**Background**

A consumer brand sells to people in flats with mostly hard floors and a few thin rugs. It wants a robot vacuum with a mop pad that sweeps, vacuums and wipes in one pass. The brand has it made under contract by a plastics moulder with an electronics assembly line. The product sits in the lower middle of the market, so cost weighs heavily in every choice.

**Goals**

- Clean for 60 minutes on one charge. A later two-hour version must need no new moulds.
- Hold at least 0.5 litre of dirt, with a fan pressure of 1 kPa.
- Sweep dirt from at least 25 mm outside the robot's own outline toward room corners.
- Wipe a path at least 280 mm wide, with at least 90 ml of water on board.
- Travel at 0.25 m/s or more, and climb a 5 degree ramp with the wet pad dragging.
- Turn back from furniture at a push of no more than 8 N from ahead.
- Stop at stairs, also in bright daylight.
- Let the owner clean the bin, filter, brushes and pad without tools.

**Constraints**

- Pass under furniture 100 mm above the floor and through a 400 mm gap. Weigh no more than 3.5 kg empty.
- Use the brand's existing dock: 20 V, 0.6 A, two contact studs 100 mm apart that touch the underside, and coded infrared beams at 38 kHz.
- Meet IEC 60335-2-2. Fingers must not reach the running fan when the bin is out.
- 50,000 a year.
- Moulds should open straight, with side cores in only a few of them. Assembly is by hand, with nothing to set or adjust.

# The design

**What the brief asks in numbers**

The design mass is 3.0 kg. With 0.2 kg of dirt and 0.15 kg of water in tank and cloth, the robot weighs 3.35 × 9.81 = 33 N. A 5 degree ramp takes 33 × sin 5° = 2.9 N. A wet cloth carrying about 4 N may drag with as much again, and brushes and rolling add perhaps 1 N. The wheels must therefore push with about 8 N.

**1. Find the way by touch, not by map**

A laser turret would stand some 15 mm above an 89 mm body and miss the 100 mm limit. It also costs more than this market bears. The robot drives at random and turns at obstacles, so it covers some floor twice and some late.

**2. Stack the bin over the battery**

A bin at the rear would need a duct about 90 mm long over the pack, and would take the fan's place. Instead the bin stands in the middle, right behind the roller's duct, and lifts out under a lid in the top.

From the top down:
- 4.5 mm to the bin's cover
- 49.5 mm of bin
- 2.5 mm of bay roof
- 19.8 mm of pack
- 2.7 mm to the underside
- 10.2 mm of floor clearance

That makes 89.2 mm. The bin's room ahead of the filter is 152 × 90 × 45.5 mm, less draft and finger wells: 0.59 litre.

**3. Let the wheels carry the robot on hard stops**

Scoop and cloth need a steady height: the scoop runs 0.5 mm above the floor. Springs strong enough to float the robot would let that gap change with dirt and water. So each wheel sits on an arm 60.6 mm long, pivoted behind it, whose spring is too weak to lift the body. The spring's 14 N at a lever of about 30 mm gives 14 × 30 / 60.5 = 6.9 N at the tyre, while each wheel carries roughly 12 N. The arm therefore rests on its upper stop. Over a drop the wheel falls 26 mm and trips a switch. The price is a ride without springing.

**4. Gear the wheels for the ramp**

- Four stages give 3 × 2.5 × 2.33 × 3.17 = 55 to 1.
- A 4,200 rpm motor turns the 76 mm wheel at 76 rpm, or 0.30 m/s.
- At 70 % efficiency, 6.5 mN m becomes 0.25 N m, or 6.6 N per tyre. Two give 13 N against the 8 N needed.
- The motor lies on the arm's pivot, so its leads move by only about 10 mm.
- The last gear and axle are one nylon moulding in a 688 ball bearing and a sintered bush.

**5. Fold the roller's drive back beside the roller**

A motor in line with the roller would reach about 117 mm from the middle and hit the wheel well, which starts at 102.5 mm. The motor therefore lies ahead of the channel and higher, and one gear stage and a 2GT belt bring 6 to 1 down to the roller. That gives about 1,200 rpm and 0.04 N m, or 2 N at the tips. Three bristle rows and three rubber blades reach about 0.7 mm past the floor plane. The guard unlatches by fingertip once the mop is off, and the roller lifts out.

**6. Reach the corners with two side brushes**

Each hub stands 142.6 mm from the centre, and its tufts reach about 65 mm. They sweep 32 mm past the 175 mm rim. A 21 to 1 gearbox gives 160 rpm and 0.03 N m. The hubs snap on and pull off.

**7. Draw air through the bin**

A 50 mm impeller at 13,000 rpm has a tip speed of 34 m/s, so its ideal pressure is 1.2 × 34² = 1.39 kPa. The target asks for 72 % of that, which is tight: slip between the backward-curved vanes takes about a fifth before any losses. At cleaning load the motor turns faster, which helps, but that speed and the losses have to be worked out. A cross-shaped grille guards the inlet, and the fan is switched off when the bin is out.

**8. Wipe with a passive pad behind the wheels**

Pumps and driven pads add cost and height. A flat tank under the deck feeds the cloth through two felt wicks. Its wings spread behind the wheels to a cloth 320 mm wide. The tank's 407 cm² × 2.8 mm, less bosses and baffles, holds about 0.11 litre. The cloth ends 0.2 mm short of the wheels' floor plane, which is less than the tyres flatten, so it touches the floor but only the robot's tail leans on it. Magnets hold the carrier. The wicks have no valve, so the owner must take the pad off after a run.

**9. Feel furniture and see stairs**

The bumper moves 4 mm on two sprung pins and two end runners. Fully in, two springs of 2.5 N and two switches of 0.25 N make 5.5 N. Three infrared floor sensors sit at the rim, one in front and one on each side. The front one is 28.5 mm ahead of the caster, which leaves 95 ms to react at 0.3 m/s. Their light is pulsed, and a dazzled sensor reads as a drop.

No sensor looks for stairs behind, and a robot that backs over them could fall on someone. The controller must therefore (this isn't in the model yet) let it back by no more than half the way its wheels have just counted straight ahead, and never by more than 0.1 m at a time. A turn, a backing or a dropped wheel sets that count to nil. Even if half the count was slip, the tail stays over floor it has crossed. If the wheels only spun in place, the tail may pass an edge by 0.1 m, but the wheels touch the floor 0.18 m ahead of it and stay 0.18 - 0.1 = 0.08 m from the edge. Off its dock the robot may back 0.3 m, which brings its tail 0.35 + 0.3 = 0.65 m from the dock. The instructions must have the dock stand at least 1.5 m from any stairs.

**10. Supply and dock**

- Four lithium iron phosphate cells give 12.8 V and 1.4 Ah. At a cleaning draw of about 1.3 A they last 1.4 / 1.3 = 1.08 h.
- The bay takes eight cells once two foam pads are out.
- Charging at 0.67 A and 14.3 V gives the pack 9.6 W. With a charger of 85 % efficiency that takes 9.6 / 0.85 = 11.3 W of the dock's 12 W. The logic, if awake, adds 0.5 W, or 3.3 × 0.25 = 0.8 W plus the converter's loss at most.
- The two charging plates are 16.4 mm wide and 100.4 mm apart.
- Wheel leads run beside the bin to the arm's pivot. Leads to the top shell lie in folds, so they plug in while the shell is held above the chassis.

**How the pieces are made**

- **Shells, cases, tank and bin:** injection-moulded ABS, with draft and walls mostly of 2 to 2.5 mm. The lid and window are polycarbonate.
- **Side cores:** only the bin, its cover, the lid, roller housing, brush hub and brush spindle need them.
- **Gears:** moulded acetal and nylon, most of them on steel pins, with hobbed brass motor pinions.
- **Roller core:** extruded ABS cut to length. Its slots take the blades and bristle strips.
- **Tyres, blades, keypad and plugs:** press-cured rubber or silicone.
- **Gaskets, wicks, cloth and faceplate:** die-cut.
- **Bought:** motors, pack, switches, belt, bearings, magnets, pins and screws.

**Order of assembly**

1. Build the wheel arms, brush drives, roller drive and fan as closed units.
2. Fit charging plates, floor sensors, caster and rear rollers to the chassis.
3. Lay in the arms, screw on the hoods, and fit switches and springs.
4. Slide on the bumper, then add brush drives, cleaning head, fan and main board.
5. Snap in the side inserts, plug in the top shell and screw it down from below.
6. Fit the battery and its cover, then roller, guard, side brushes and mop. The bin goes in last, under the lid.

The owner reaches bin, filter, roller, side brushes and pad by hand. The battery needs a screwdriver.

**Check against the brief**

- 60 minutes: 65 by calculation; to be tested.
- Two-hour version: no new mould, since the bay takes eight cells; its running time is to be tested.
- Dirt: met by volume, 0.59 litre against 0.5; how evenly the bin fills is to be tested. Fan pressure of 1 kPa: to be tested.
- Corner reach: met, 32 mm against 25.
- Wiping width: the cloth is 320 mm wide, but whether its wings press firmly enough to wipe is to be tested; if not, it must be thicker there. Water: met, about 110 ml against 90.
- Speed: met, 0.30 m/s against 0.25. Ramp: the motors suffice, but the tyres are likely to slip. At the ramp's foot caster and pad lift the wheels off their stops, and little more than the springs' 2 × 6.9 = 14 N presses the tyres down. Caster and pad carry the other 33 - 14 = 19 N. With half of it the pad may drag by about 9 N, and the tyres' own push lightens them further, as it lifts the arms. The springs must therefore press each tyre down with about 10 N, still less than the 12 N it carries, and grip on wet floors is to be tested.
- Push from ahead: met, 5.5 N, with 2.5 N to spare for friction in the guides.
- Stairs: ahead in daylight, to be tested; behind, unless the wheels spin in place, the limits on backing, once programmed, keep the robot over crossed floor or within 0.65 m of its dock, to be tested.
- Care without tools: met.
- Height and gap: met, at 89.2 mm against 100, and 362 mm over the free bristles against 400. Mass: 3.0 kg by design, to be weighed.
- Dock: met for contacts; power is close, at about 11.3 of 12 W, and with the logic awake it may pass the limit, so the charging current must be cut or the logic sleep. It is to be tested, as is homing.
- IEC 60335-2-2: to be tested. Finger access: not met by the grille, whose openings take a 9 mm circle only 5 mm before the vanes, so that a fingertip can reach these. The bars must be closer.
- Side cores: met, six moulds. Hand assembly without adjustment: met.
- 50,000 a year: the processes suit it. Cost: not costed.

Accepted weak spots:
- The caster has a fixed axle and skids in turns.
- No sensor follows walls.
- The brush guard clears the floor by only 3.8 mm.

Still open:
- The flat battery cover sags under the pack. It must be stiffened, as the mop's tank lies against it.
- With no sensor behind, a dock that the owner sets too near stairs can still let the robot back over them.
- So can wheels that spin in place several times close to stairs, with a backing after each. Against both, a floor sensor must be added at the tail.

design.py (build123d, millimetres) builds the pieces and their assembly, and ends with product, the parts list, where each made piece names the folder of its shop programs. Its other words: bodies: what moves as one, the first standing still; joins: how the copies of a body hold; joints: a tree, each at 0 in the pose drawn; stops: copies that meet at the end of a range; couples: gears, screws, belts and cables; followers: pushed along until they touch; springs: their two ends; cables: drawn only; order: each copy with the way it comes from, and how far; show: about six seconds of the product at work; limbs: a latch, tab or flap that bends as part of its piece; yearly: how many are made in a year; spec: the ratings, loads, sizes and flows of such a product; drives: what moves each axis; tools: tool points with their payload. Part 1 of 4:

FILE: design.py
"""Hybrid robot vacuum with mop pad. It lies on its top: z = 0 is the top face, +y is forward, its left side is +x."""

from functools import cache
from math import acos, asin, atan2, cos, degrees, hypot, pi, radians, sin, sqrt, tan

from build123d import *


# ---- Body
BODY_R = 175
WALL, THIN = 2.5, 2  # shells, and inner mouldings
DRAFT, SEAT_DRAFT = 0.5, 0.7  # on walls, and on journals and seats
SEAM_Z, LEDGE_Z, DECK_Z, FLOOR_Z = 38, 71, 79, 89.2  # top shell to chassis, rim, underside, the floor in use
CEILING_Z = DECK_Z - WALL
CURL_R, CURL_Z = 62, 36.5  # the arc in which the side curls in to the rim
FRONT_SLOPE, REAR_SLOPE = (143, 151), (147.5, 157)  # radii at the deck and at the ledge
LEDGE_R, BAND_R, TOP_R = 161, 158.5, 166.5
FRONT_LEDGE_R = 157  # leaves the bumper room to swing sideways
INSERT_Y, KEY_Y = (-17, 6.7), (-9, 3)
SHELL_SCREWS = [(36, 113), (133.3, 47.3), (154.5, -23), (75, -120)]
SHELL_Z = 24  # where the chassis's screw tubes meet the top shell
GRIP_X, GRIP_R = 30, 172.5  # finger notch at the rear
FINGER_X, FINGER_Y, FINGER_Z = 20, -157, 15  # its hollow under the lid's tail
VENT_ANGLES = range(118, 143, 3)  # exhaust slots, from the front
FACE_R, FACE_T, SHIELD_R, SHIELD_ANGLES = 151, 2, 156.7, (3, 46)  # faceplate, and the wall behind the bumper
SKIN_Z = FACE_T + 3  # the top's inner face

# ---- Thread-forming screws: pilot and clearance holes
PILOT, CLEAR = 2.05, 2.9  # for 2.6
PILOT_S, CLEAR_S = 1.75, 2.4  # for 2.2
PILOT_XS = 1.6  # for 2

# ---- Gearing
PINION, SHIFT, ADDENDUM, BACKLASH = 12, 0.3, 0.9, 0.12
STAGES = [(0.5, 36), (0.6, 30), (0.8, 28)]  # module and teeth of the first, second and third gear
WHEEL_TEETH, SPINDLE_TEETH, LAST_MODULE = 38, 33, 0.8
FIRST_U = STAGES[0][0] * (PINION + STAGES[0][1]) / 2  # shafts, in line from the motor
SECOND_U = FIRST_U + STAGES[1][0] * (PINION + STAGES[1][1]) / 2
THIRD_U = SECOND_U + STAGES[2][0] * (PINION + STAGES[2][1]) / 2
ARM = THIRD_U + LAST_MODULE * (PINION + WHEEL_TEETH) / 2
SPINDLE_U = SECOND_U + LAST_MODULE * (PINION + SPINDLE_TEETH) / 2
CASE_SPLIT, CASE_DEPTH, CASE_END_R = 9.5, 18, 14
GEAR_Z = (2.7, 15.3)  # ends of the gears' hubs
FIRST_FACE, SECOND_FACE, THIRD_FACE, LAST_FACE = 5.7, 9.7, 10.4, 3.6  # where each wheel meets its pinion or axle
SPINDLE_FACE, PULLEY_FACE, PINION_Z = 14.4, 10.6, (2.4, 6.2)
PINION_BORE = 25.4 * 5 / 64  # a 5/64 inch drill, tight on the 2 mm shaft
PIN_D, PIN_SEAT, GEAR_BORE = 2, 1.97, 2.2  # ISO 2338 pins
JOURNAL, BUSH_BORE, BUSH_D, BUSH_SEAT, BUSH_L, BUSH_FLANGE = 5.9, 6, 9, 8.94, 3.8, (11, 1)
POST_AF, POST_D = 4.5, 5.5  # a hexagon drives the roller; a round post with two flats drives a side brush
BEARING = (8, 16, 5)  # 688: bore, outside, width
MOTOR_R, MOTOR_L, MOTOR_HOLES, MOTOR_PINS = 12.2, 30.8, 8.5, 9  # 370 can

# ---- Wheels
WHEEL_R, TYRE_W, TYRE_LIP, TREAD, BLOCKS, RIM_R = 38, 21.2, 1.3, 1.2, 28, 35.2
WHEEL_MID = -11.6  # the tyre's middle, from the gear case's inner face
CASE_X, BARREL_R = 127.7, 21.5
PIVOT_Y, PIVOT_Z = -56, 48
DROP, TRAVEL = 29, 26  # the arm's slope at its drop stop, and its swing
CASE_SCREWS, CASE_STEP = [(46.5, 17.3), (46.5, -17.3), (16, -15.8)], 4.5
WELL_X, WELL_Y = (102.5, 129, 147.5), (43, 28, -46, -76)
HOOD_Z, HOOD_EAR, HOOD_RIB, HOOD_SCREWS = 24.5, 4, 12, [(95.3, -10), (138, 35.5), (120, -83.5)]
FIN_T, HOOK_W, SPRING_ARM, SPRING_POST_Y = 4, 3.5, 33, 12
SPRING_X, SPRING_Z = CASE_X + CASE_SPLIT - 0.2 - HOOK_W / 2, PIVOT_Z - SPRING_ARM
HORN_NOTCH, SPRING_POST_T = 1, 4
SPRING_SEATS = (PIVOT_Y - FIN_T / 2 + HORN_NOTCH, SPRING_POST_Y + SPRING_POST_T)  # its loops bear on the far sides of horn and post

# ---- Side brushes
HUB_X, HUB_Y, HUB_Z, HUB_R, HUB_H = 116, 83, 73.6, 9.3, 9.4
DISH_R, DISH_Z, CUP_R, CUP_Z = 33.5, 76.5, 13.8, 73
TUFT_L, TUFT_SLOPE, TUFT_R, TUFT_ROOT = 38.5, 20, 1.2, 4
ARM_PATH = [(4.7, 3.7, 4), (7.4, 5.9, 4.2), (12, 8.8, 6.2), (17, 10.4, 9), (22, 10.8, 11.3), (27, 10.8, 11.3 + 5 * tan(radians(TUFT_SLOPE)))]
TUFT_AT = Pos(ARM_PATH[-1]) * Rot(0, -TUFT_SLOPE, 0)
BRUSH_ANGLES = (7.6, 20)
SIDE_CASE_Z, SIDE_END_R, SIDE_HEADING, SIDE_EARS = 50.2, 16.3, 45, (-18, SPINDLE_U + 20.2)
SIDE_COVER_SCREWS = [(-14.2, 8.2), (SPINDLE_U + 16.2, -9.3)]
POST_Z, BARB_X, BARB_Z = HUB_Z - SIDE_CASE_Z, 2.65, 4.15  # the spindle's post, and the barbs that hold the hub

# ---- Roller and guard
ROLLER_Y, ROLLER_Z, ROLLER_R, CORE_R, CORE_X = 47.5, 70.5, 19.5, 10, 63.5
ROLLER_ANGLE, ROWS, WAVES, RIB_GAP, BLADE_X = 22, 3, 6, 2, 65.8
CORE_AF = 7
CHANNEL_R, CHANNEL_X, RIM_Z = 21.5, (-68, 70), 77.2
GUARD_X, GUARD_Y, GUARD_Z, CROWN_Z = 83, (13, 77), 79.5, 85
MOUTH_X, MOUTH_Y, SHELF_Z = 67.5, (27, 62.5), 82.8
LATCH_X, LATCH_Y, LATCH_Z, LATCH_T, LATCH_HOOK = 8, 6.7, (67.5, 83.4), 1.5, 0.9  # half width, the deck's edge, bend and tip
DUCT_X, DUCT_Y, DUCT_Z = 47, (15.8, 29.8), 15
INLET_X, INLET_Z = 40, (22, 38)
HOUSING_SCREWS, HOUSING_Z = [(-22, 84), (55, 84), (-35, 7.5), (35, 7.5)], 69.5
BELT_PITCH, SMALL_PULLEY, LARGE_PULLEY, BELT_SPAN = 2, 12, 24, 29.75  # 2GT belt of 48 teeth
GROOVE_DEPTH, GROOVE_R, GROOVE_MOUTH = 0.76, 0.555, 1.36  # the 2GT groove
PULLEY_U, DRIVE_SLOPE, DRIVE_SPLIT, DRIVE_DEPTH, DRIVE_END_R = FIRST_U + BELT_SPAN, 40, 7, 14.8, 10.6
DRIVE_SCREWS, DRIVE_COVER_SCREWS = [(21, 15), (17, -14.8)], [(-16.3, 0), (33, -13.6)]

# ---- Caster, rear rollers, floor fittings
CASTER_Y, CASTER_R, CASTER_W, CASTER_SCREW_X = 125.3, 14, 15.4, 31.6
BULGE_X, BULGE_Y, BULGE_H = 18, 12.5, 3  # the plate's oval swelling over the roller's pin
CASTER_SEAT_Z, PLATE_T, CASTER_Z = 74.5, 2.2, FLOOR_Z - CASTER_R
ROLLER_PIN = (3, 24)  # of the caster and the rear rollers
REAR_X, REAR_Y, REAR_Z, REAR_R, REAR_W = 116, -60.5, 81, 8, 12.6  # they stop 0.2 short of the floor
HOLDER_Z, HOLDER_EARS = 70.5, 11.7
CONTACT_X, CONTACT_Y, CONTACT_W, CONTACT_L, CONTACT_Z = 50.2, 118.2, 16.4, 20.4, 79.5
CONTACT_T, CONTACT_BEND, CONTACT_LEG, CONTACT_TAB = 0.4, 0.4, 6, 3
LABEL_X, LABEL_Y, LABEL_T, RECESS = 69, (80.6, 99), 0.2, 0.3
SENSOR_R, SENSOR_ANGLES, SENSOR_EYE = 153.8, (0, 70.3, -70.3), 7.4
SENSOR_Z, SENSOR_SCREW, SENSOR_PEG, PANE_Z = 64, 17, -15.5, 70

# ---- Bumper
BUMP, BUMPER_END_Y, LIP_R, NOTCH_R = 4, 11, 155.5, 158.3
GUIDE_X, GUIDE_Z, BRACKET_Y, SPRING_SEAT_Y, STOP_X = 52, 42, (138, 140.5), 158, 62
RUNNER_X, RUNNER_T, END_STOP_X = 154, 1.5, (165.8, 168)  # the shelf in each end of the bumper, and the post that stops it
WINDOW_X, WINDOW_Z, WINDOW_H, EYES = 82, 24, 15, [(0, 160.5, 1), (62, 149, -1), (-62, 149, 1)]  # x, y and screw side
BEACON_X, BEACON_Y, BEACON_SCREW, BEACON_PEG, BEACON_EYE = 31, 157.5, (-6.5, -2), (-6.5, 3.5), 3.3  # receivers for the dock's beams

# ---- Microswitches of the D2F pattern with a hinge lever
SWITCH_W, SWITCH_L, SWITCH_T, SWITCH_HOLES = 12.8, 6.5, 5.8, (3.25, -5)
LEVER_L, LEVER_PIVOT, LEVER_EYE, LEVER_FREE = 12.8, -5.2, 0.6, 5  # the tip stands 5 over the case, trips at 2.2 and may go down to 0.6
LEVER_DOWN = LEVER_FREE - BUMP
DROP_SWITCH = (118, PIVOT_Y + FIN_T / 2 + LEVER_DOWN, HOOD_Z - SWITCH_T / 2)  # middle of the face that carries the lever
BUMP_SWITCH = (157.5, BUMPER_END_Y - LEVER_FREE, PIVOT_Z - 2.2 - SWITCH_T / 2)

# ---- Bin, lid and fan
BIN_X, BIN_Y, BIN_Z, BIN_DRAFT = 78, (-93, 13), (6.5, 54), 1
BIN_CORNERS = (7, 16)  # unequal at rear and front, so that bin and cover fit one way only
SPIGOT_Z, BARBS_Y, COVER_BARB = 12.5, (-66, -14), 0.35  # the cover's spigot, and its barbs on each side
THUMB_Y, THUMB_W, THUMB_L = sum(BARBS_Y) / 2, 18, 6  # its thumb tabs
FILTER_Y, FILTER_T, SEAL_T, SEAL_SQUEEZE = -86, 7, 3, 0.9
LID_X, HINGE_Y, HINGE_Z, KNUCKLE_R, LID_OPEN = 86, 24, 3.6, 3.4, 165
RAMP_Y = HINGE_Y + (KNUCKLE_R - HINGE_Z * cos(radians(LID_OPEN))) / sin(radians(LID_OPEN))  # the lip on which the open lid lies
HINGE_BAR, BAR_Z, LID_PIN = (LID_X + 28, HINGE_Y - 6, RAMP_Y + 2), HINGE_Z + 4.4, (3, 20)
KEEPER_X, KEEPER_SCREW_Y = LID_X + 14, HINGE_Y + 6.5
RECESS_Z, CATCH_AT, CATCH_Z, CATCH_D = 3.2, (0, -148), 4.4, 8
FAN_Y, FAN_Z, FAN_DEPTH, FAN_INLET_R, IMPELLER_R, VANES = -116, 37, 20, 12, 25, 7
FAN_SCREWS = [(25.8, -23.3), (-22.3, -23.8), (25.2, 27.7)]
FAN_MOTOR_R, FAN_MOTOR_L, FAN_MOTOR_HOLES = 13.85, 38, 8  # 385 can
IMPELLER_Z, SPOKE_T, SPOKE_H = (5, 6.8), 1.6, 4.5
STRAP_X, STRAP_Y, SADDLE_R, SLEEVE_D, SLEEVE_T, SLEEVE_L = 22.5, -134, 16.2, 33, 3, 12
GASKET_T = 5  # the bin squeezes its gaskets to 3.6

# ---- Battery, boards and controls
BAY_X, BAY_Y, BAY_Z, COVER_X, COVER_SEAT_Z = 77, (-74, -3), 56.5, 89, 74.5
COVER_SCREWS = [(83.5, -10), (83.5, -67)]
NICHE_X, NICHE_Y, NICHE_Z = 87.5, (-59, -17.5), 68  # the pack is unplugged in a niche beside its bay, under the same cover
LEAD_Y, LEAD_W, CONNECTOR_X, CONNECTOR_H = -23, 10, (-20, 0), 6  # the opening for the socket's leads, and the connector
PACK = (74, 70.2, 19.8)  # four 18650 cells; eight fill the bay, once its two pads are peeled out
BOARD_T, BOARD_SIZE, BOARD_Y, BOARD_Z = 1.6, (124, 70), 68, 28
BOARD_REAR, BOARD_FRONT = (55, 40), (30, 93)
KEYS, KEYS_Y, KEY_R, KEY_BOARD_Z, KEY_SCREW_X = (-16, 0, 16), 124, 5.5, 11.6, 27.5
RECEIVER_Y = 140.5  # for the remote control
MAIN_SWITCH, SPEAKER_AT, SPEAKER_R, SPEAKER_H = (-58, -122, 8.8), (52, -117), 14, 5.5

# ---- Mop
CLOTH_HALF = [(101.5, 16.5, 3), (101, -68.5, 14), (164.5, -68.5, 25), (156, -120.5, 55)]
CLOTH_TAIL = (0, -251.4, 211)
CLOTH_T, HEM_W, HEM_T, HEM_RISE, STITCH = 3, 3.8, 0.5, 0.1, 3.2
TAG_X, TAG_W, TAG_Y, TAG_T = -4.7, 15.3, (-215.5, -182.5), 0.3
TANK_INSET, TANK_WALL, TANK_Z, TAPE_T, TAPE_SINK, PLUG_SINK = 5.5, 2, 85.8, 0.6, 1, 0.8
MAGNET_AT, PEG_AT, WICK_AT, FILLER_AT = (70, -90), (48, -135), (60, -105), (0, -168)
TAPE, TAPES_Y = (186, 25, 1), (-3.5, -143)  # length, width and corner; along the front and the rear edge
WING_TAPE, WING_TAPE_AT = (60, 25, 10), (118, -88.5)  # along each wing's leading edge

VIA = None  # marks the middle point of an arc in an outline
SIDES = (1, -1)  # left, right


# ======== Sketches and features

def outline(points):
    """A face through (x, y) corners; (x, y, r) is a rounded corner, (x, y, VIA) the middle of an arc."""
    run = []
    for k, point in enumerate(points):
        here = Vector(point[:2])
        if len(point) == 2 or point[2] is VIA:
            run.append((here, len(point) == 3))
            continue
        back, on = ((Vector(points[(k + step) % len(points)][:2]) - here).normalized() for step in (-1, 1))
        half = acos(back.dot(on)) / 2
        reach, crown = point[2] / tan(half), point[2] / sin(half) - point[2]
        run += [(here + back * reach, False), (here + (back + on).normalized() * crown, True), (here + on * reach, False)]
    edges = []
    for k, (here, middle) in enumerate(run):
        after, after_is_middle = run[(k + 1) % len(run)]
        if middle:
            edges.append(Edge.make_three_point_arc(run[k - 1][0], here, after))
        elif not after_is_middle and (after - here).length > 1e-6:
            edges.append(Edge.make_line(here, after))
    face = Face(Wire(edges))
    return face if face.normal_at().Z > 0 else outline(points[::-1])


def corners(x0, x1, y0, y1, r=0):
    return [(x, y, r) if r else (x, y) for x, y in ((x0, y0), (x1, y0), (x1, y1), (x0, y1))]


def rect(x0, x1, y0, y1, r=0):
    return outline(corners(x0, x1, y0, y1, r))


def patch(w, h, r=0, at=(0, 0)):
    return rect(at[0] - w / 2, at[0] + w / 2, at[1] - h / 2, at[1] + h / 2, r)


def disc(r, at=(0, 0)):
    return Face(Wire.make_circle(r, Plane((*at, 0))))


def polar(r, angle, at=(0, 0)):
    return at[0] + r * cos(radians(angle)), at[1] + r * sin(radians(angle))


def hexagon(across):
    return outline([polar(across / sqrt(3), a) for a in range(0, 360, 60)])


def two_flats(d, across):
    x, y = across / 2, sqrt(d ** 2 - across ** 2) / 2
    return outline([(x, -y), (x, y), (0, d / 2, VIA), (-x, y), (-x, -y), (0, -d / 2, VIA)])


def link(a, ra, b, rb):
    """Two circles and the tangents between them."""
    way = degrees(atan2(b[1] - a[1], b[0] - a[0]))
    spread = degrees(acos((ra - rb) / hypot(b[0] - a[0], b[1] - a[1])))
    return outline([polar(ra, way + spread, a), (*polar(ra, way + 180, a), VIA), polar(ra, way - spread, a),
                    polar(rb, way - spread, b), (*polar(rb, way, b), VIA), polar(rb, way + spread, b)])


def grown(points, by):
    """The corners of an anticlockwise outline, moved outward."""
    out = []
    for k, point in enumerate(points):
        here = Vector(point[:2])
        come, go = (here - Vector(points[k - 1][:2])).normalized(), (Vector(points[(k + 1) % len(points)][:2]) - here).normalized()
        moved = here + Vector(come.Y + go.Y, -come.X - go.X) * (by / (1 + come.dot(go)))
        out.append((moved.X, moved.Y, *(max(r + by * (1 if come.cross(go).Z > 0 else -1), 1) for r in point[2:])))
    return out


def both(items):
    """Points or faces of the left side, with their mirror images."""
    items = items if isinstance(items, list) else [items]
    if isinstance(items[0], Face):
        marks = lambda edge: [(edge @ 0,), (edge @ 0.5, VIA)] if edge.geom_type is GeomType.CIRCLE else [(edge @ 0,)]
        return items + [outline([(-at.X, at.Y, *via) for edge in face.outer_wire().order_edges() for at, *via in marks(edge)]) for face in items]
    return items + [(-x, *rest) for x, *rest in items]


def mirrored(half):
    """An outline that is symmetric about x = 0, from its half."""
    return half + [(-x, *rest) for x, *rest in reversed(half) if x]


def pad(faces, z0, z1, draft=DRAFT, mode=Mode.ADD, plane=Plane.XY):
    """Extrudes from z0, where the outline is true, to z1, narrowing by the draft."""
    faces = faces if isinstance(faces, list) else [faces]
    solids = [extrude(face, amount=abs(z1 - z0), taper=draft, mode=Mode.PRIVATE).solid() for face in faces]
    return add([plane.location * Pos(0, 0, z0) * (solid if z1 > z0 else solid.mirror(Plane.XY)) for solid in solids], mode=mode)


def pocket(faces, z0, z1, draft=DRAFT, plane=Plane.XY):
    return pad(faces, z0, z1, draft, Mode.SUBTRACT, plane)


def turned(profile, places=((0, 0),), mode=Mode.ADD, plane=Plane.XY):
    """Revolves an (r, z) outline about an upright axis at each place."""
    one = Solid.revolve(Plane.XZ * outline(profile), 360, Axis.Z)
    solids = [plane.location * Pos(*at) * one for at in places]
    return solids[0] if mode is Mode.PRIVATE else add(solids, mode=mode)


def boss(places, r, tip, root, plane=Plane.XY):
    pad([disc(r + abs(root - tip) * tan(radians(DRAFT)), at) for at in places], root, tip, plane=plane)


def bore(places, d, mouth, end, lead=0.3, plane=Plane.XY, draft=0):
    """Holes from mouth to end, with a lead-in; d holds at half their depth."""
    way, lean = 1 if end > mouth else -1, abs(end - mouth) / 2 * tan(radians(draft))
    turned([(0, mouth), (d / 2 + lean + lead, mouth), (d / 2 + lean, mouth + way * lead), (d / 2 - lean, end), (0, end)], places, Mode.SUBTRACT, plane)


def seat(places, d, mouth, end, lead=0.3):
    bore(places, d, mouth, end, lead, draft=SEAT_DRAFT)


def journal(root, tip):
    """The two corners of a journal's outline."""
    return [(JOURNAL / 2, root), (JOURNAL / 2 - abs(tip - root) * tan(radians(SEAT_DRAFT)), tip)]


def across(profile, x0, x1):
    """A solid from a (y, z) outline, between two x."""
    return Solid.extrude(Plane.YZ.offset(x0) * outline(profile), (x1 - x0, 0, 0))


def along(profile, y0, y1):
    """A solid from an (x, z) outline, between two y."""
    return Solid.extrude(Plane.XZ.offset(-y0) * outline(profile), (0, y1 - y0, 0))


def drafted(face, z0, z1, draft=DRAFT):
    with BuildPart() as part:
        pad(face, z0, z1, draft)
    return part.part


def gear(module, teeth, shift, phase=0):
    """Involute teeth of 20 degrees, one of them centred on the angle phase."""
    pitch = module * teeth / 2
    base, root, tip = pitch * cos(radians(20)), pitch + module * (shift - 1.25), pitch + module * (shift + ADDENDUM)
    involute = lambda r: tan(acos(base / r)) - acos(base / r)
    thickness = module * (pi / 2 + 2 * shift * tan(radians(20))) - BACKLASH / 2
    half = lambda r: degrees(thickness / (2 * pitch) + involute(pitch) - involute(max(r, base)))
    middle = (max(root, base) + tip) / 2
    flank = [(root,)] * (base - root > 0.15) + [(base if base - root > 0.15 else root,), (middle, VIA), (tip,)]
    return outline([(*polar(r, phase + 360 * k / teeth + side * half(r)), *via)
                    for k in range(teeth) for side in (-1, 1) for r, *via in flank[::-side]])


def pinion_teeth(module):
    return gear(module, PINION, SHIFT)


def wheel_teeth(module, teeth):
    """With a gap toward the pinion, which stands on the -x side."""
    return gear(module, teeth, -SHIFT, 180 + 180 / teeth)


def pulley_radius(teeth):
    return teeth * BELT_PITCH / (2 * pi) - 0.254


def pulley_teeth(teeth):
    r, points = pulley_radius(teeth), []
    centre, half = r - GROOVE_DEPTH + GROOVE_R, degrees(GROOVE_MOUTH / 2 / r)
    for a in (360 * k / teeth for k in range(teeth)):
        flanks = [polar(GROOVE_R, a + turn, polar(centre, a)) for turn in (-100, 100)]
        points += [polar(r, a - half), flanks[0], (*polar(r - GROOVE_DEPTH, a), VIA), flanks[1], polar(r, a + half), (*polar(r, a + 180 / teeth), VIA)]
    return outline(points)


def mirror_of(shape, plane):
    with BuildPart() as part:
        mirror(shape, about=plane)
    return part.part


def flank(z, inset=0):
    """The radius of the body's side below the seam."""
    return BODY_R - CURL_R + sqrt((CURL_R - inset) ** 2 - (z - CURL_Z) ** 2)


def xy(place):
    return place.position.X, place.position.Y


# ======== Frames of the mechanisms: x runs from the motor to the output, z along the shafts

FORWARD = Plane((0, 0, 0), (-1, 0, 0), (0, 1, 0))  # features along y: x is mirrored, y is the height
ARM_AT = {s: Plane((s * CASE_X, PIVOT_Y, PIVOT_Z), (0, *polar(1, DROP)), (s, 0, 0)).location for s in SIDES}
SIDE_AT = {s: Pos(s * HUB_X, HUB_Y, SIDE_CASE_Z) * Rot(0, 0, -90 + s * SIDE_HEADING) * Pos(-SPINDLE_U, 0, 0) for s in SIDES}
DRIVE_AT = Plane((CHANNEL_X[0], ROLLER_Y, ROLLER_Z), (0, *polar(1, 180 - DRIVE_SLOPE)), (-1, 0, 0)).location * Pos(-PULLEY_U, 0, 0)
ROLLER_AT = Plane((0, ROLLER_Y, ROLLER_Z), (0, *polar(1, 90 - ROLLER_ANGLE)), (1, 0, 0)).location
FAN_AT = Pos(0, FAN_Y, FAN_Z) * FORWARD.location
RIM_AT = [Rot(0, 0, -a) * Pos(0, SENSOR_R, 0) for a in SENSOR_ANGLES]
SENSOR_AT = [place * Rot(0, 0, 180 * (a > 0)) for place, a in zip(RIM_AT, SENSOR_ANGLES)]
BEACON_AT = [Plane((s * BEACON_X, BEACON_Y - BOARD_T, WINDOW_Z), (s, 0, 0), (0, 1, 0)).location for s in SIDES]
SIDE_SCREWS = [xy(SIDE_AT[s] * Pos(u, 0, 0)) for s in SIDES for u in SIDE_EARS]
SENSOR_SCREWS, SENSOR_PEGS = ([xy(place * Pos(x, 0, 0)) for place in SENSOR_AT] for x in (SENSOR_SCREW, SENSOR_PEG))
HOLDER_SCREWS = [(s * REAR_X, REAR_Y + y) for s in SIDES for y in (HOLDER_EARS, -HOLDER_EARS)]
SWITCHES = ((DROP_SWITCH, -1), (BUMP_SWITCH, 1))  # with the way along y that the lever faces
SWITCH_SCREWS, SWITCH_PEGS = ([(x + end * SWITCH_HOLES[0], y + way * SWITCH_HOLES[1]) for (x, y, _), way in SWITCHES] for end in (1, -1))


# ======== Chassis

WELL = [(WELL_X[0], WELL_Y[3], 3), (137.5, WELL_Y[3], 3), (WELL_X[2], -61, 3), (WELL_X[2], WELL_Y[1], 1),
        (WELL_X[1], WELL_Y[1], 3.5), (WELL_X[1], WELL_Y[0], 3), (WELL_X[0], WELL_Y[0], 3)]
CASTER_PLATE = mirrored([(17.5, CASTER_Y - 20.7, 9), (22, CASTER_Y - 8.4, 5), (34.3, CASTER_Y - 8.4, 1),
                         (34.3, CASTER_Y + 8.4, 1), (22, CASTER_Y + 8.4, 5), (17.5, CASTER_Y + 20.7, 9)])
CASTER_CUP = corners(-CASTER_W / 2 - 0.5, CASTER_W / 2 + 0.5, CASTER_Y - CASTER_R - 0.7, CASTER_Y + CASTER_R + 0.7, 6.5)
COVER = corners(-COVER_X, COVER_X, BAY_Y[0] - 4, BAY_Y[1] + 4, 5)


@cache
def underside(inset):
    """All that lies within the deck, its slopes, the ledge and the brush dishes, by so much."""
    with BuildPart() as part:
        for (crest, foot), turn in ((FRONT_SLOPE, 180), (REAR_SLOPE, -180)):
            section = [(0, 0), (BODY_R, 0), (BODY_R, LEDGE_Z - inset), (foot - 0.4 * inset, LEDGE_Z - inset),
                       (crest - 0.4 * inset, DECK_Z - inset), (0, DECK_Z - inset)]
            revolve(Plane.XZ * outline(section), Axis.Z, turn)
        if inset:
            pocket(both(rect(WELL_X[2] - 1, BODY_R, WELL_Y[2] - inset, WELL_Y[1] + inset)), LEDGE_Z - inset, FLOOR_Z, 0)
        dish = [(0, CUP_Z - inset), (CUP_R + inset, CUP_Z - inset), (CUP_R + 0.2 + inset, DISH_Z - inset),
                (DISH_R - 2.5 + inset / 2, DISH_Z - inset, 5), (DISH_R + 1 + inset / 2, DECK_Z + 1 - inset), (0, DECK_Z + 1)]
        turned(dish, both((HUB_X, HUB_Y)), Mode.SUBTRACT)
    return part.part


def side_wall(inner_r, top):
    """Section of the curled side, with a tongue for the top shell."""
    under = LEDGE_Z - WALL
    return [(flank(SEAM_Z), SEAM_Z), (flank(55), 55, VIA), (flank(top), top), (inner_r, top), (inner_r, under),
            (flank(under, WALL), under), (flank(55, WALL), 55, VIA), (flank(42, WALL), 42),
            (BODY_R - 2.55, SEAM_Z - 2.5), (BODY_R - 1.4, SEAM_Z - 2.5), (BODY_R - 1.35, SEAM_Z)]


def chassis_rear_wall():
    with BuildPart() as part:
        turned(side_wall(BAND_R, LEDGE_Z + 0.8))
        split(bisect_by=Plane.XZ.offset(-INSERT_Y[0] + 0.4), keep=Keep.TOP)
        pocket([Rot(0, 0, -a) * rect(-2, 2, 165, 180) for a in VENT_ANGLES], SEAM_Z - 3, 52, 2)
    return part.part


def chassis_fittings():
    """Walls, bosses and ribs on the inner side of the deck."""
    with BuildPart() as part:
        pad(both(outline(grown(WELL, THIN + 0.3))), DECK_Z, PIVOT_Z)
        pocket(both(outline(grown(WELL, 0.3))), PIVOT_Z, DECK_Z)
        pad(both([rect(HOOD_SCREWS[0][0], WELL_X[0] - 1, HOOD_SCREWS[0][1] - 1, HOOD_SCREWS[0][1] + 1),
                  rect(HOOD_SCREWS[1][0] - 1, HOOD_SCREWS[1][0] + 1, WELL_Y[1] + 1, HOOD_SCREWS[1][1]),
                  rect(HOOD_SCREWS[2][0] - 1, HOOD_SCREWS[2][0] + 1, HOOD_SCREWS[2][1], WELL_Y[3] - 1)]), DECK_Z, PIVOT_Z + 1)
        boss(both(HOOD_SCREWS), 2.7, PIVOT_Z, DECK_Z)
        boss(both(SHELL_SCREWS), 4, SHELL_Z, DECK_Z)
        pad(both([rect(WELL_X[2] + 1, SHELL_SCREWS[2][0], SHELL_SCREWS[2][1] - 3, SHELL_SCREWS[2][1] + 3),
                  link(SHELL_SCREWS[1], 2.2, (WELL_X[1] + 1.5, WELL_Y[0] + 1.5), 2.1)]), DECK_Z, PIVOT_Z + 1)
        # battery bay, with the connector's niche and the seat of its cover
        pad(rect(-BAY_X - WALL, BAY_X + WALL, BAY_Y[0] - WALL, BAY_Y[1] + WALL, 5), DECK_Z, BAY_Z - WALL)
        pad(rect(BAY_X - THIN, NICHE_X + THIN, NICHE_Y[0] - THIN, NICHE_Y[1] + THIN, 3), DECK_Z, NICHE_Z - THIN)
        pad(outline(grown(COVER, THIN)), DECK_Z, COVER_SEAT_Z, 1)
        boss(both(COVER_SCREWS), 4.5, COVER_SEAT_Z - THIN, DECK_Z)
        boss(both(COVER_SCREWS), 2.7, COVER_SEAT_Z - 9, DECK_Z)
        # drives
        boss(HOUSING_SCREWS, 2.7, HOUSING_Z, DECK_Z)
        boss(SIDE_SCREWS, 2.7, SIDE_CASE_Z + CASE_SPLIT + THIN, DECK_Z)
        boss(HOLDER_SCREWS, 2.2, HOLDER_Z, DECK_Z)
        pad(rect(-STRAP_X, STRAP_X, STRAP_Y - 1.5, STRAP_Y + 1.5), DECK_Z, FAN_Z + 1)
        boss(both((STRAP_X, STRAP_Y)), 2.7, FAN_Z, DECK_Z)
        boss(both(BOARD_FRONT), 3.5, BOARD_Z, DECK_Z)
        # seat of the caster's plate, and the cup round its roller
        pad(outline(grown(CASTER_PLATE, 3)), DECK_Z, CASTER_SEAT_Z - THIN, 1)
        pad(outline(grown(CASTER_CUP, THIN)), CASTER_SEAT_Z, CASTER_Z - CASTER_R - 0.8 - THIN)
        pad(patch(ROLLER_PIN[1] + 4, 6, 1, (0, CASTER_Y)), CASTER_SEAT_Z, CASTER_Z - 4)
        boss(both((CASTER_SCREW_X, CASTER_Y)), 2.7, CASTER_SEAT_Z - 8.5, DECK_Z)
        # floor sensors and bumper brackets
        pad([place * patch(4 * SENSOR_EYE + 0.4, 6.6, 2) for place in SENSOR_AT], LEDGE_Z + 3, SENSOR_Z)
        boss(SENSOR_SCREWS, 2.3, SENSOR_Z, LEDGE_Z + 3)
        boss(SENSOR_PEGS, 1.5, SENSOR_Z, LEDGE_Z + 3)
        pad([disc(0.7, at) for at in SENSOR_PEGS], SENSOR_Z, SENSOR_Z - 2, 0)
        pad(both(rect(GUIDE_X - 9, STOP_X + 4, BRACKET_Y[0] - 0.3, BRACKET_Y[1] + 0.3)), DECK_Z, GUIDE_Z - 7)
        pad(both([rect(x - 1, x + 1, BRACKET_Y[0] - 10, BRACKET_Y[0] + 1) for x in (GUIDE_X - 8, STOP_X + 3)]), DECK_Z, GUIDE_Z)
        boss(both(MAGNET_AT), 7.2, DECK_Z - 5, DECK_Z)
        pad(both(rect(10.7, 13.3, STRAP_Y, FAN_Y - 0.05)), DECK_Z, FAN_Z + SADDLE_R + 3)  # stops behind the fan
        # ribs that stiffen the deck
        pad(both([rect(11, 13, -156, BAY_Y[0] - 1), rect(BAY_X + 1, WELL_X[0] - 1, -40, -38)]), DECK_Z, CEILING_Z - 3)
        pad(both([rect(55, 57, -147, BAY_Y[0] - 1), rect(93, 95, -126, BAY_Y[0] - 8), rect(56, 119, -105, -103), rect(12, 74, -141, -139),
                  rect(BAY_X + 1, WELL_X[0] - 1, -32, -30), rect(88, 90, -3, 58), rect(-1, 62, 100, 102)]), DECK_Z, CEILING_Z - 20)
        add(underside(WALL / 2), mode=Mode.INTERSECT)
    return part.part


def rear_roller_cheeks():
    with BuildPart() as part:
        turned([(0, -17.3), (1.8, -17.3), (7.6, 0, VIA), (1.8, 17.3), (0, 17.3)], [(0, REAR_Z - 2.6)], plane=Plane.YZ)
        split(bisect_by=Plane.XY.offset(DECK_Z - 0.5), keep=Keep.TOP)
        turned([(0, DECK_Z - 0.5), (14, DECK_Z - 0.5), (11, DECK_Z + 1.3), (0, DECK_Z + 1.3)])
    return part.part


def make_chassis():
    with BuildPart() as part:
        add(underside(0))
        add(underside(WALL), mode=Mode.SUBTRACT)
        pad(disc(LEDGE_R - 0.5), LEDGE_Z - 2 * WALL, FLOOR_Z, 0, Mode.INTERSECT)
        pocket((rect(-BODY_R, BODY_R, INSERT_Y[1], BODY_R) - disc(FRONT_LEDGE_R)).face(), LEDGE_Z - 2 * WALL, FLOOR_Z, 0)
        pad([place * outline(mirrored([(20.2, -3.7), (20.2, 2.5), (13.4, 3.4)])) for place in RIM_AT], LEDGE_Z - WALL, LEDGE_Z, 0)
        add([chassis_rear_wall(), chassis_fittings()])
        add([Pos(x, y, 0) * rear_roller_cheeks() for x, y in both((REAR_X, REAR_Y))])
        # wheel wells and the saddles of the suspension pivots
        opening = [(WELL_X[0] + 0.1, WELL_Y[2], 3), (WELL_X[2] - 0.1, WELL_Y[2]), (WELL_X[2] - 0.1, WELL_Y[1] - 0.4),
                   (WELL_X[1] - 0.1, WELL_Y[1] - 0.4, 3.5), (WELL_X[1] - 0.1, WELL_Y[0] - 0.1, 3), (WELL_X[0] + 0.1, WELL_Y[0] - 0.1, 3)]
        pocket(both(outline(opening)), 60, FLOOR_Z, 0)
        add([drafted(face, LEDGE_Z, FLOOR_Z, 0) & drafted(disc(BAND_R - 0.5), LEDGE_Z, FLOOR_Z, 0)
             for face in both(rect(WELL_X[1], BAND_R, WELL_Y[2], WELL_Y[1] - 0.4))], mode=Mode.SUBTRACT)
        add([saddle if s > 0 else saddle.mirror(Plane.YZ) for s in SIDES for saddle in pivot_saddles()], mode=Mode.SUBTRACT)
        pocket(both(rect(157.5, LEDGE_R + 2, KEY_Y[0] - 0.2, KEY_Y[1] + 0.2)), 60, FLOOR_Z, 0)
        pocket(both(rect(154.6, 156.9, INSERT_Y[0] + 0.7, KEY_Y[0] - 0.7)), LEDGE_Z - WALL, LEDGE_Z - WALL + 1, 0)
        # opening of the brush guard, with a bulge over the drive's bearing
        bulge = lambda r, x0: Solid.make_cylinder(r, -GUARD_X - x0 + 1, Plane((x0, ROLLER_Y, ROLLER_Z), z_dir=(1, 0, 0)))
        add(bulge(10, -GUARD_X - 5).split(Plane.XY.offset(CEILING_Z + 0.5)))
        add(bulge(7.5, -GUARD_X - 3.5), mode=Mode.SUBTRACT)
        pocket(rect(-GUARD_X - 0.3, GUARD_X + 0.3, GUARD_Y[0] - 0.3, GUARD_Y[1] + 0.3, 2), CEILING_Z - 1, FLOOR_Z, 0)
        pocket(rect(-LATCH_X - 1, LATCH_X + 1, LATCH_Y, GUARD_Y[0] + 2, 1), CEILING_Z - 1, FLOOR_Z, 0)
        # caster: the plate's seat, and a cradle for each end of the pin
        pocket(outline(grown(CASTER_PLATE, 0.3)), FLOOR_Z, CASTER_SEAT_Z, 0)
        pad(patch(ROLLER_PIN[1] + 4, 7, 1, (0, CASTER_Y)), CASTER_SEAT_Z, DECK_Z - PLATE_T - 0.2, 0)
        pocket(outline(CASTER_CUP), DECK_Z, CASTER_Z - CASTER_R - 0.8)
        pocket(patch(ROLLER_PIN[1] + 0.6, ROLLER_PIN[0] + 0.1, 0, (0, CASTER_Y)), DECK_Z, CASTER_Z - ROLLER_PIN[0] / 2, 0)
        bore(both((CASTER_SCREW_X, CASTER_Y)), PILOT, CASTER_SEAT_Z, CASTER_SEAT_Z - 7.3)
        # charging plates and label
        pocket([*both(rect(37, 64, 102, 137)), rect(-LABEL_X - 2, LABEL_X + 2, LABEL_Y[0] - 1.7, LABEL_Y[1] + 1.4)], DECK_Z - RECESS, FLOOR_Z, 0)
        pad(both(patch(CONTACT_W - 1, CONTACT_L - 2, 0, (CONTACT_X, CONTACT_Y))), DECK_Z - RECESS, CONTACT_Z, 0)
        pocket(both([patch(CONTACT_LEG + 0.2, 1.1, 0, (CONTACT_X, CONTACT_Y + s * (CONTACT_L / 2 - 0.3))) for s in SIDES]), 70, FLOOR_Z, 0)
        pocket([patch(1.8, 1.2, 0.5, at) for at in both((65.2, 130.8))], CEILING_Z - 2.3, FLOOR_Z, 0)  # pinholes in the slope
        # floor sensors: a shallow recess, and two cells with a divider
        add([drafted(place * rect(-20.5, 20.5, -8, 8), LEDGE_Z - 0.4, LEDGE_Z + 1, 0) - drafted(disc(FRONT_SLOPE[1] + 0.2), 60, FLOOR_Z, 0)
             for place in SENSOR_AT], mode=Mode.SUBTRACT)
        pocket([(face - disc(FRONT_SLOPE[1] + 0.2)).face() for face in both(rect(WELL_X[2] - 1, BODY_R, INSERT_Y[1], 33.5))], LEDGE_Z - 0.25, LEDGE_Z + 1, 0)  # under the bumper's ends
        cells = [place * Pos(s * SENSOR_EYE, 0, 0) for place in RIM_AT for s in SIDES]
        pocket([cell * patch(11.8, 4.5) for cell in cells], SENSOR_Z, PANE_Z - 0.4)
        pocket([cell * patch(10.4, 3.2) for cell in cells], SENSOR_Z, FLOOR_Z, 0)
        pocket([cell * rect(x, x + 1, 1, 2.6) for cell in cells for x in (-5.2, 4.2)], PANE_Z + 0.2, FLOOR_Z, 0)
        # rear rollers: the pins go in from the inside
        rear = both((REAR_X, REAR_Y))
        pocket([patch(REAR_W + 1.2, 2 * REAR_R + 1.4, 3.5, at) for at in rear], CEILING_Z - 1, FLOOR_Z, 0)
        pocket([patch(20.4, 4.6, 0, at) for at in rear], CEILING_Z - 1, FLOOR_Z, 0)
        pocket([patch(ROLLER_PIN[1] + 0.6, ROLLER_PIN[0] + 0.1, 0, at) for at in rear], CEILING_Z - 1, REAR_Z + ROLLER_PIN[0] / 2, 0)
        # battery bay
        pocket(outline(grown(COVER, 0.3)), DECK_Z - THIN, FLOOR_Z, 0)
        pocket(rect(-BAY_X, BAY_X, *BAY_Y, 3), DECK_Z, BAY_Z)
        pocket([disc(4, at) for at in both(COVER_SCREWS)], COVER_SEAT_Z, DECK_Z, 0)
        pocket(rect(BAY_X - 3, NICHE_X, *NICHE_Y, 1), DECK_Z, NICHE_Z)
        pocket(rect(BAY_X - 3, NICHE_X - 0.5, LEAD_Y - LEAD_W / 2, LEAD_Y + LEAD_W / 2), BAY_Z - WALL - 1, NICHE_Z, 2)
        bore(both(COVER_SCREWS), PILOT, COVER_SEAT_Z, COVER_SEAT_Z - 7.5)
        # screw tubes, and the cored posts under the label
        pocket([disc(3.05, at) for at in both(SHELL_SCREWS)], DECK_Z + 0.1, SHELL_Z + THIN)
        pocket([disc(CLEAR / 2, at) for at in both(SHELL_SCREWS)], SHELL_Z, SHELL_Z + 3, 0)
        pocket([disc(2.1, at) for at in both(BOARD_FRONT)], DECK_Z, BOARD_Z + 11)
        # spindles, mop pegs, magnets, fan saddle and bumper guides
        pocket([disc(3.8, at) for at in both((HUB_X, HUB_Y))] + [disc(2.7, at) for at in both(PEG_AT)], 70, FLOOR_Z, 0)
        bore(both(MAGNET_AT), 10.1, DECK_Z, DECK_Z - 3)
        turned([(0, STRAP_Y - 3), (SADDLE_R, STRAP_Y - 3), (SADDLE_R, STRAP_Y + 3), (0, STRAP_Y + 3)], [(0, FAN_Z)], Mode.SUBTRACT, FORWARD)
        # a fork is slack on its inner side, so that a side blow is borne by the far pin, about which the bumper swings
        fork = [(GUIDE_X - 3.9, GUIDE_Z - 8), (GUIDE_X + 3.3, GUIDE_Z - 8), (GUIDE_X + 3.15, GUIDE_Z + 3.15, 3.1), (GUIDE_X - 3.7, GUIDE_Z + 3.15, 3.1)]
        pocket(both(outline(fork)), BRACKET_Y[0] - 1, BRACKET_Y[1] + 1, 0, FORWARD)
        # pilot holes
        for places, tip, depth in ((both(HOOD_SCREWS), PIVOT_Z, 10), (HOUSING_SCREWS, HOUSING_Z, 7.5), (both(BOARD_FRONT), BOARD_Z, 9),
                                   (SIDE_SCREWS, SIDE_CASE_Z + CASE_SPLIT + THIN, 9), (both((STRAP_X, STRAP_Y)), FAN_Z, 10)):
            bore(places, PILOT, tip, tip + depth)
        for places, tip, depth in ((HOLDER_SCREWS, HOLDER_Z, 7), (SENSOR_SCREWS, SENSOR_Z, 5.6)):
            bore(places, PILOT_S, tip, tip + depth, 0.2)
    return part.part


def pivot_saddles():
    """The two bearings of a suspension arm, half in the chassis and half in the hood."""
    along = lambda r, x0, x1: Solid.make_cylinder(r, x1 - x0, Plane((x0, PIVOT_Y, PIVOT_Z), (0, 1, 0), (1, 0, 0)))
    return [along(13.85, WELL_X[0] - 4, WELL_X[0] + 2), along(4.12, WELL_X[2] - 2, WELL_X[2] + 4)]


def make_left_insert():
    with BuildPart() as part:
        turned(side_wall(LEDGE_R - 0.2, LEDGE_Z + 0.3))
        pad(rect(150, BODY_R + 2, *INSERT_Y), LEDGE_Z + 1, SEAM_Z - 3, 0.7, Mode.INTERSECT)
        pad(rect(157.7, LEDGE_R + 1, *KEY_Y), LEDGE_Z - WALL, LEDGE_Z + 0.3, 0)
        under = LEDGE_Z - WALL
        hook = [(154.9, under - 1.3), (164, under - 1.3), (164, under), (156.8, under), (156.8, under + 0.8), (156.3, under + 0.8), (154.9, under - 0.3)]
        add(Plane.XZ.location * drafted(outline(hook), 0, 20, 0) & drafted(rect(150, 170, INSERT_Y[0] + 1, KEY_Y[0] - 1), under + 1, under - 2, 2))  # snaps in under the ledge
    return part.part


def make_right_insert():
    return mirror_of(make_left_insert(), Plane.YZ)



def lid_plan(tail):
    return mirrored([(GRIP_X - 0.4, tail, 4), (GRIP_X - 0.4, -157, 4), (LID_X, -133, 14), (LID_X, HINGE_Y)])


BIN = mirrored([(BIN_X, y, r) for y, r in zip(BIN_Y, BIN_CORNERS)])
GRILLE = [polar(r, a, SPEAKER_AT) for r, step in ((0, 360), (4.6, 60), (9.2, 30)) for a in range(0, 360, step)]


def top_room():
    """The hollow of the top shell."""
    with BuildPart() as part:
        turned([(0, WALL), (BODY_R - 3.35, WALL, 7.5), (BODY_R - 2.55, SEAM_Z - 2.7), (BODY_R - 1.2, SEAM_Z - 2.7), (BODY_R - 1.15, SEAM_Z + 1), (0, SEAM_Z + 1)])
        pocket(outline(grown(lid_plan(-190), WALL)), 0, RECESS_Z + WALL, 0)
        pocket(both(rect(168.3, BODY_R + 2, -6.3, -3.7)), 0, SEAM_Z - 2.7)  # ribs below the side inserts
        add(rim_notch(WALL), mode=Mode.SUBTRACT)
    return part.part


def rim_notch(inset):
    with BuildPart() as part:
        turned([(GRIP_R - 0.7 - inset, -1), (190, -1), (190, 28 + inset), (GRIP_R - inset, 28 + inset)])
        pad(rect(-GRIP_X - 0.6 - inset, GRIP_X + 0.6 + inset, -195, -150), -1, SEAM_Z, 1, Mode.INTERSECT)
        pad(rect(-FINGER_X - inset, FINGER_X + inset, -195, FINGER_Y + inset, 6 + inset), -1, FINGER_Z + inset, 3)
    return part.part


def hinge_trough(wall, top):
    """Section of the room for the lid's knuckle, with a ramp up to the lip."""
    r, axis = KNUCKLE_R + 0.2 + wall, (HINGE_Y, HINGE_Z)
    return [(HINGE_Y - r, top), (RAMP_Y, top), (RAMP_Y, wall), polar(r, LID_OPEN - 90, axis), (*polar(r, 135, axis), VIA), (HINGE_Y - r, HINGE_Z)]

def make_top_shell():
    bar_x, bar_rear, bar_front = HINGE_BAR
    with BuildPart() as part:
        turned([(0, 0), (BODY_R - 0.9, 0, 10), (BODY_R, SEAM_Z), (0, SEAM_Z)])
        add([top_room(), rim_notch(0)], mode=Mode.SUBTRACT)
        split(bisect_by=Plane.XZ.offset(-INSERT_Y[1]), keep=Keep.TOP)
        front = turned([(0, 0), (TOP_R - 1.2, 0), (TOP_R - 0.05, 1), (TOP_R, WALL), (0, WALL)], mode=Mode.PRIVATE)
        add(front.split(Plane.XZ.offset(-INSERT_Y[1]), Keep.BOTTOM))
        pad(disc(FACE_R + WALL), 1, SKIN_Z, 0)
        shield = Plane.XZ * outline([(SHIELD_R - WALL, 1), (SHIELD_R, 1), (SHIELD_R - 0.4, SEAM_Z + 1.5), (SHIELD_R - WALL + 0.4, SEAM_Z + 1.5)])
        revolve([Rot(0, 0, a) * shield for a in (SHIELD_ANGLES[0], 180 - SHIELD_ANGLES[1])], Axis.Z, SHIELD_ANGLES[1] - SHIELD_ANGLES[0])
        pad(rect(-LID_X - WALL, LID_X + WALL, 0, HINGE_Y), 1, RECESS_Z + WALL, 0)
        pad(both(rect(168.9, 172.15, -5.9, -4.1)), SEAM_Z - 2.7, SEAM_Z + 2, 1)
        pad([disc(CATCH_D / 2 + 3.5, CATCH_AT), rect(-5, 5, FINGER_Y + 1, CATCH_AT[1])], 1, CATCH_Z + 3.6)
        pad(disc(SPEAKER_R + 1.7, SPEAKER_AT), RECESS_Z + 1, RECESS_Z + WALL + 2.5)
        add(across(hinge_trough(2.2, 1), -LID_X - WALL, LID_X + WALL))
        pad(both(rect(LID_X, bar_x, bar_rear, 2 * HINGE_Y - bar_rear)), 1, BAR_Z)
        boss(both((KEEPER_X, KEEPER_SCREW_Y)), 2.5, BAR_Z, 1)
        pad(outline(grown(BIN, 0.7 + THIN)), RECESS_Z + 1, BIN_Z[1] - 0.3, BIN_DRAFT)
        pad(both(rect(BIN_X, BIN_X + THUMB_L + 3, THUMB_Y - THUMB_W / 2 - 3, THUMB_Y + THUMB_W / 2 + 3, 2)), RECESS_Z + 1, BIN_Z[0] + 0.7 + THIN, 1)
        pad(patch(28, 22, 3, MAIN_SWITCH[:2]), RECESS_Z + 1, MAIN_SWITCH[2] + 1.6, 2)
        boss(both(SHELL_SCREWS), 2.9, SHELL_Z, 1)
        boss(both((KEY_SCREW_X, KEYS_Y)), 2.3, KEY_BOARD_Z, 1)
        pad(both([rect(62, 64, HINGE_Y + 4, 138), rect(LID_X + 1, 150, 0, 2), rect(LID_X + 1, 138, -86, -84)]) + [rect(-63, 63, 70, 72)], 1, SKIN_Z + 3.2)
        # recesses of faceplate and lid, hinge trough and bin well
        pocket(disc(FACE_R + 0.2), -1, FACE_T, 0)
        pad(rect(-bar_x, bar_x, bar_rear, bar_front), FACE_T, 0, 0)
        pocket(disc(CATCH_D / 2 + 1.9, CATCH_AT), 0, CATCH_Z, 0)
        bore([CATCH_AT], CATCH_D + 0.1, CATCH_Z, CATCH_Z + 2)
        pocket(outline(grown(lid_plan(-190), 0.4)), -1, RECESS_Z, 0)
        add(across(hinge_trough(0, -1), -LID_X - 0.4, LID_X + 0.4), mode=Mode.SUBTRACT)
        pocket(both(rect(LID_X - 1.5, bar_x - 2.4, HINGE_Y - 1.75, HINGE_Y + 1.75)), 11, HINGE_Z - LID_PIN[0] / 2 - 0.1, 1)
        pocket(outline(grown(BIN, 0.72)), RECESS_Z, BIN_Z[1], BIN_DRAFT)
        pocket(patch(2 * (BIN_X + THUMB_L + 0.8), THUMB_W + 1.6, 2, (0, THUMB_Y)), RECESS_Z, BIN_Z[0] + 0.7, 1)
        pocket(rect(-DUCT_X - 2, DUCT_X + 2, BIN_Y[1] - 3, BIN_Y[1] + 4), BIN_Z[1], DUCT_Z, 1)
        pocket(rect(-23, 23, BIN_Y[0] - 4, BIN_Y[0] + 3), BIN_Z[1], FAN_Z - 22, 1)
        bore([SPEAKER_AT], 2 * SPEAKER_R + 0.2, RECESS_Z + WALL + 2.5, RECESS_Z + WALL)
        pocket([disc(1.5, at) for at in GRILLE], 0, RECESS_Z + WALL, 0)
        # rocker switch: 19.2 x 12.9 panel cut-out
        pocket(patch(24, 18, 1.5, MAIN_SWITCH[:2]), RECESS_Z, MAIN_SWITCH[2], 2)
        pocket(patch(19.2, 12.9, 0, MAIN_SWITCH[:2]), 0, 12, 0)
        pocket([disc(3, (0, RECEIVER_Y)), *(disc(KEY_R + 0.25, (x, KEYS_Y)) for x in KEYS)], 0, SKIN_Z, 0)
        bore(both(SHELL_SCREWS), PILOT, SHELL_Z, SHELL_Z - 12)
        bore(both((KEY_SCREW_X, KEYS_Y)), PILOT_S, KEY_BOARD_Z, SKIN_Z, 0.2)
        bore(both((KEEPER_X, KEEPER_SCREW_Y)), PILOT_S, BAR_Z, BAR_Z - 5.2, 0.2)
    return part.part


def lid_blank():
    top = HINGE_Z - KNUCKLE_R
    with BuildPart() as part:
        pad(outline(lid_plan(-169.5)), RECESS_Z, top, 0)
        eye = [(HINGE_Y - KNUCKLE_R, top), (HINGE_Y, top), (HINGE_Y + KNUCKLE_R, HINGE_Z, VIA), (HINGE_Y, HINGE_Z + KNUCKLE_R),
               (HINGE_Y - KNUCKLE_R + 0.1, HINGE_Z + KNUCKLE_R, 3.2)]
        add(across(eye, -LID_X, LID_X))
        pocket(rect(14 - LID_X, LID_X - 14, 0, HINGE_Y + 0.6), 2 * KNUCKLE_R + 1, RECESS_Z, 1)
        pad(both(rect(49.3, 50.7, BIN_Y[0] + 8, BIN_Y[1] - 12)), RECESS_Z, BIN_Z[0] - THIN - 0.1, 0)  # ribs that hold the bin down
        pad(disc(CATCH_D / 2 + 1.5, CATCH_AT), RECESS_Z, CATCH_Z, 0)
        bore([CATCH_AT], CATCH_D + 0.1, CATCH_Z, CATCH_Z - 2)
        pocket([disc(1.5, at) for at in GRILLE], 0, RECESS_Z, 0)
    return part.part


def lid_cores():
    """Seats with a lead-in, into which the hinge pins slide by hand."""
    r, floor = LID_PIN[0] / 2 + 0.05, LID_X - LID_PIN[1] / 2
    section = [(0, floor), (r, floor), (r, LID_X - 0.4), (r + 0.4, LID_X), (r + 0.4, floor + 40), (0, floor + 40)]
    return [turned(section, mode=Mode.PRIVATE, plane=Plane((0, HINGE_Y, HINGE_Z), (0, 1, 0), (s, 0, 0))) for s in SIDES]


def make_lid():
    with BuildPart() as part:
        add(lid_blank())
        add(lid_cores(), mode=Mode.SUBTRACT)
    return part.part


def make_hinge_keeper():
    """It closes the slot over a hinge pin, and its block keeps the pin from sliding out of the lid."""
    screw, over_pin = (0, KEEPER_SCREW_Y - HINGE_Y), HINGE_Z + LID_PIN[0] / 2 + 0.1
    with BuildPart() as part:
        pad([patch(21, 7, 1), link((0, 0), 3.2, screw, 3)], BAR_Z, BAR_Z + THIN, 0)
        pad(patch(20, 2.9), BAR_Z, over_pin, 1)
        pad(patch(2 * (KEEPER_X - LID_X - 1) - LID_PIN[1], 2.4), over_pin, HINGE_Z - 1, 1)
        pocket(disc(CLEAR_S / 2, screw), BAR_Z, BAR_Z + THIN, 0)
    return part.part


def make_keypad():
    keys = [(x, 0) for x in KEYS]
    with BuildPart() as part:
        pad(patch(48, 18, 3), SKIN_Z, KEY_BOARD_Z, 1)
        pocket(patch(45, 15, 1.5), KEY_BOARD_Z, SKIN_Z + 1, 1)
        turned([(0, 0.4), (KEY_R - 0.1, 0.4, 0.8), (KEY_R, SKIN_Z), (0, SKIN_Z)], keys)
        boss(keys, 1.8, KEY_BOARD_Z - 4.7, SKIN_Z + 0.5)
    return part.part


# ======== Bumper: it draws forward out of its mould, so lip and top flange are slightly conical.
# Two sprung pins carry its front and two runners its ends. Struck ahead, it slides back and trips both switches;
# struck aslant or from the side, it swings about the far pin and trips the switch of that side.

def bumper_shell(inset=0.0, thickness=WALL):
    """The bumper's upright band, for the window."""
    lean = lambda z: BODY_R - 0.6 * (CURL_Z - z) / 23
    z0, z1 = WINDOW_Z - 10, WINDOW_Z + 10
    return turned([(lean(z0) - inset, z0), (lean(z1) - inset, z1), (lean(z1) - inset - thickness, z1), (lean(z0) - inset - thickness, z0)], mode=Mode.PRIVATE)


def make_bumper():
    lip = LEDGE_Z + 0.3
    section = [(LEDGE_R, 2.9), (166, 3.6), (171.9, 7, VIA), (BODY_R - 0.6, 13.5), (BODY_R, CURL_Z), (flank(55), 55, VIA),
               (flank(lip + 1.9), lip + 1.9), (LIP_R, lip + 2.9), (LIP_R, lip + 0.75), (flank(lip, WALL), lip), (flank(55, WALL), 55, VIA),
               (BODY_R - WALL, CURL_Z), (BODY_R - 0.6 - WALL, 13.5), (170, 8.6, VIA), (165.7, 6.1), (LEDGE_R, 5.4)]
    with BuildPart() as part:
        revolve(Plane.XZ * outline(section), Axis.Z, 180)
        split(bisect_by=Plane.XZ.offset(-BUMPER_END_Y), keep=Keep.BOTTOM)
        # skid over the front sensor, and notches that free all three
        skid = turned([(LIP_R, lip + 1.5), (162, lip + 1.5), (161.6, lip + 3.4), (LIP_R, lip + 3.7)], mode=Mode.PRIVATE)
        add(skid & (FORWARD.location * drafted(rect(-23.6, 23.6, lip, FLOOR_Z), 150, 165, 1)))
        pocket((rect(-19, 19, 150, 165) - disc(160)).face(), lip + 3.1, FLOOR_Z, 0)
        pocket(outline([(-22.5, 140), (22.5, 140), (22.5, 152), (21, 156.9), (0, NOTCH_R, VIA), (-21, 156.9), (-22.5, 152)]), lip - 0.5, FLOOR_Z, 0)
        side = [polar(LIP_R - 3, 27.6), polar(NOTCH_R, 27), (*polar(NOTCH_R, 20), VIA), polar(NOTCH_R, 13.3),
                (154.7, BUMPER_END_Y + 3), (155.5, BUMPER_END_Y + 0.9, VIA), (157.7, BUMPER_END_Y), (157.7, BUMPER_END_Y - 1), (140, BUMPER_END_Y - 1)]
        pocket(both(outline(side)), lip - 0.5, FLOOR_Z, 0)
        # guide pins with spring seats, stops, and the runners, whose ends press the switches
        guides = both((GUIDE_X, GUIDE_Z))
        fittings = [drafted(face, 0, BODY_R - y) for faces, y in (
            ([disc(3.3, at) for at in guides], BRACKET_Y[0]),
            ([patch(w, h, 0, at) for at in guides for w, h in ((10.5, 2), (2, 10.5))], SPRING_SEAT_Y),
            (both(patch(2.4, 6, 0, (STOP_X, GUIDE_Z))), BRACKET_Y[1] + BUMP)) for face in faces]
        root_y = sqrt(BODY_R ** 2 - RUNNER_X ** 2)
        lean = (root_y - BUMPER_END_Y) * tan(radians(DRAFT))
        runner = rect(RUNNER_X - lean, BODY_R + 2, BUMP_SWITCH[2] - RUNNER_T / 2 - lean, BUMP_SWITCH[2] + RUNNER_T / 2 + lean)
        fittings += [drafted(face, BODY_R - root_y, BODY_R - BUMPER_END_Y) for face in both(runner)]
        within = turned([(0, CURL_Z), (flank(CURL_Z, 1), CURL_Z), (flank(50, 1), 50, VIA), (flank(62, 1), 62), (0, 62)], mode=Mode.PRIVATE)
        add([(Plane.XZ.offset(-BODY_R).location * fitting) & within for fitting in fittings])
        bore(guides, PILOT, BRACKET_Y[0], BRACKET_Y[0] + 10, plane=FORWARD)
        pocket(patch(2 * WINDOW_X + 0.4, WINDOW_H + 0.4, 4.2, (0, WINDOW_Z)), 140, BODY_R + 1, 1, FORWARD)
    return part.part
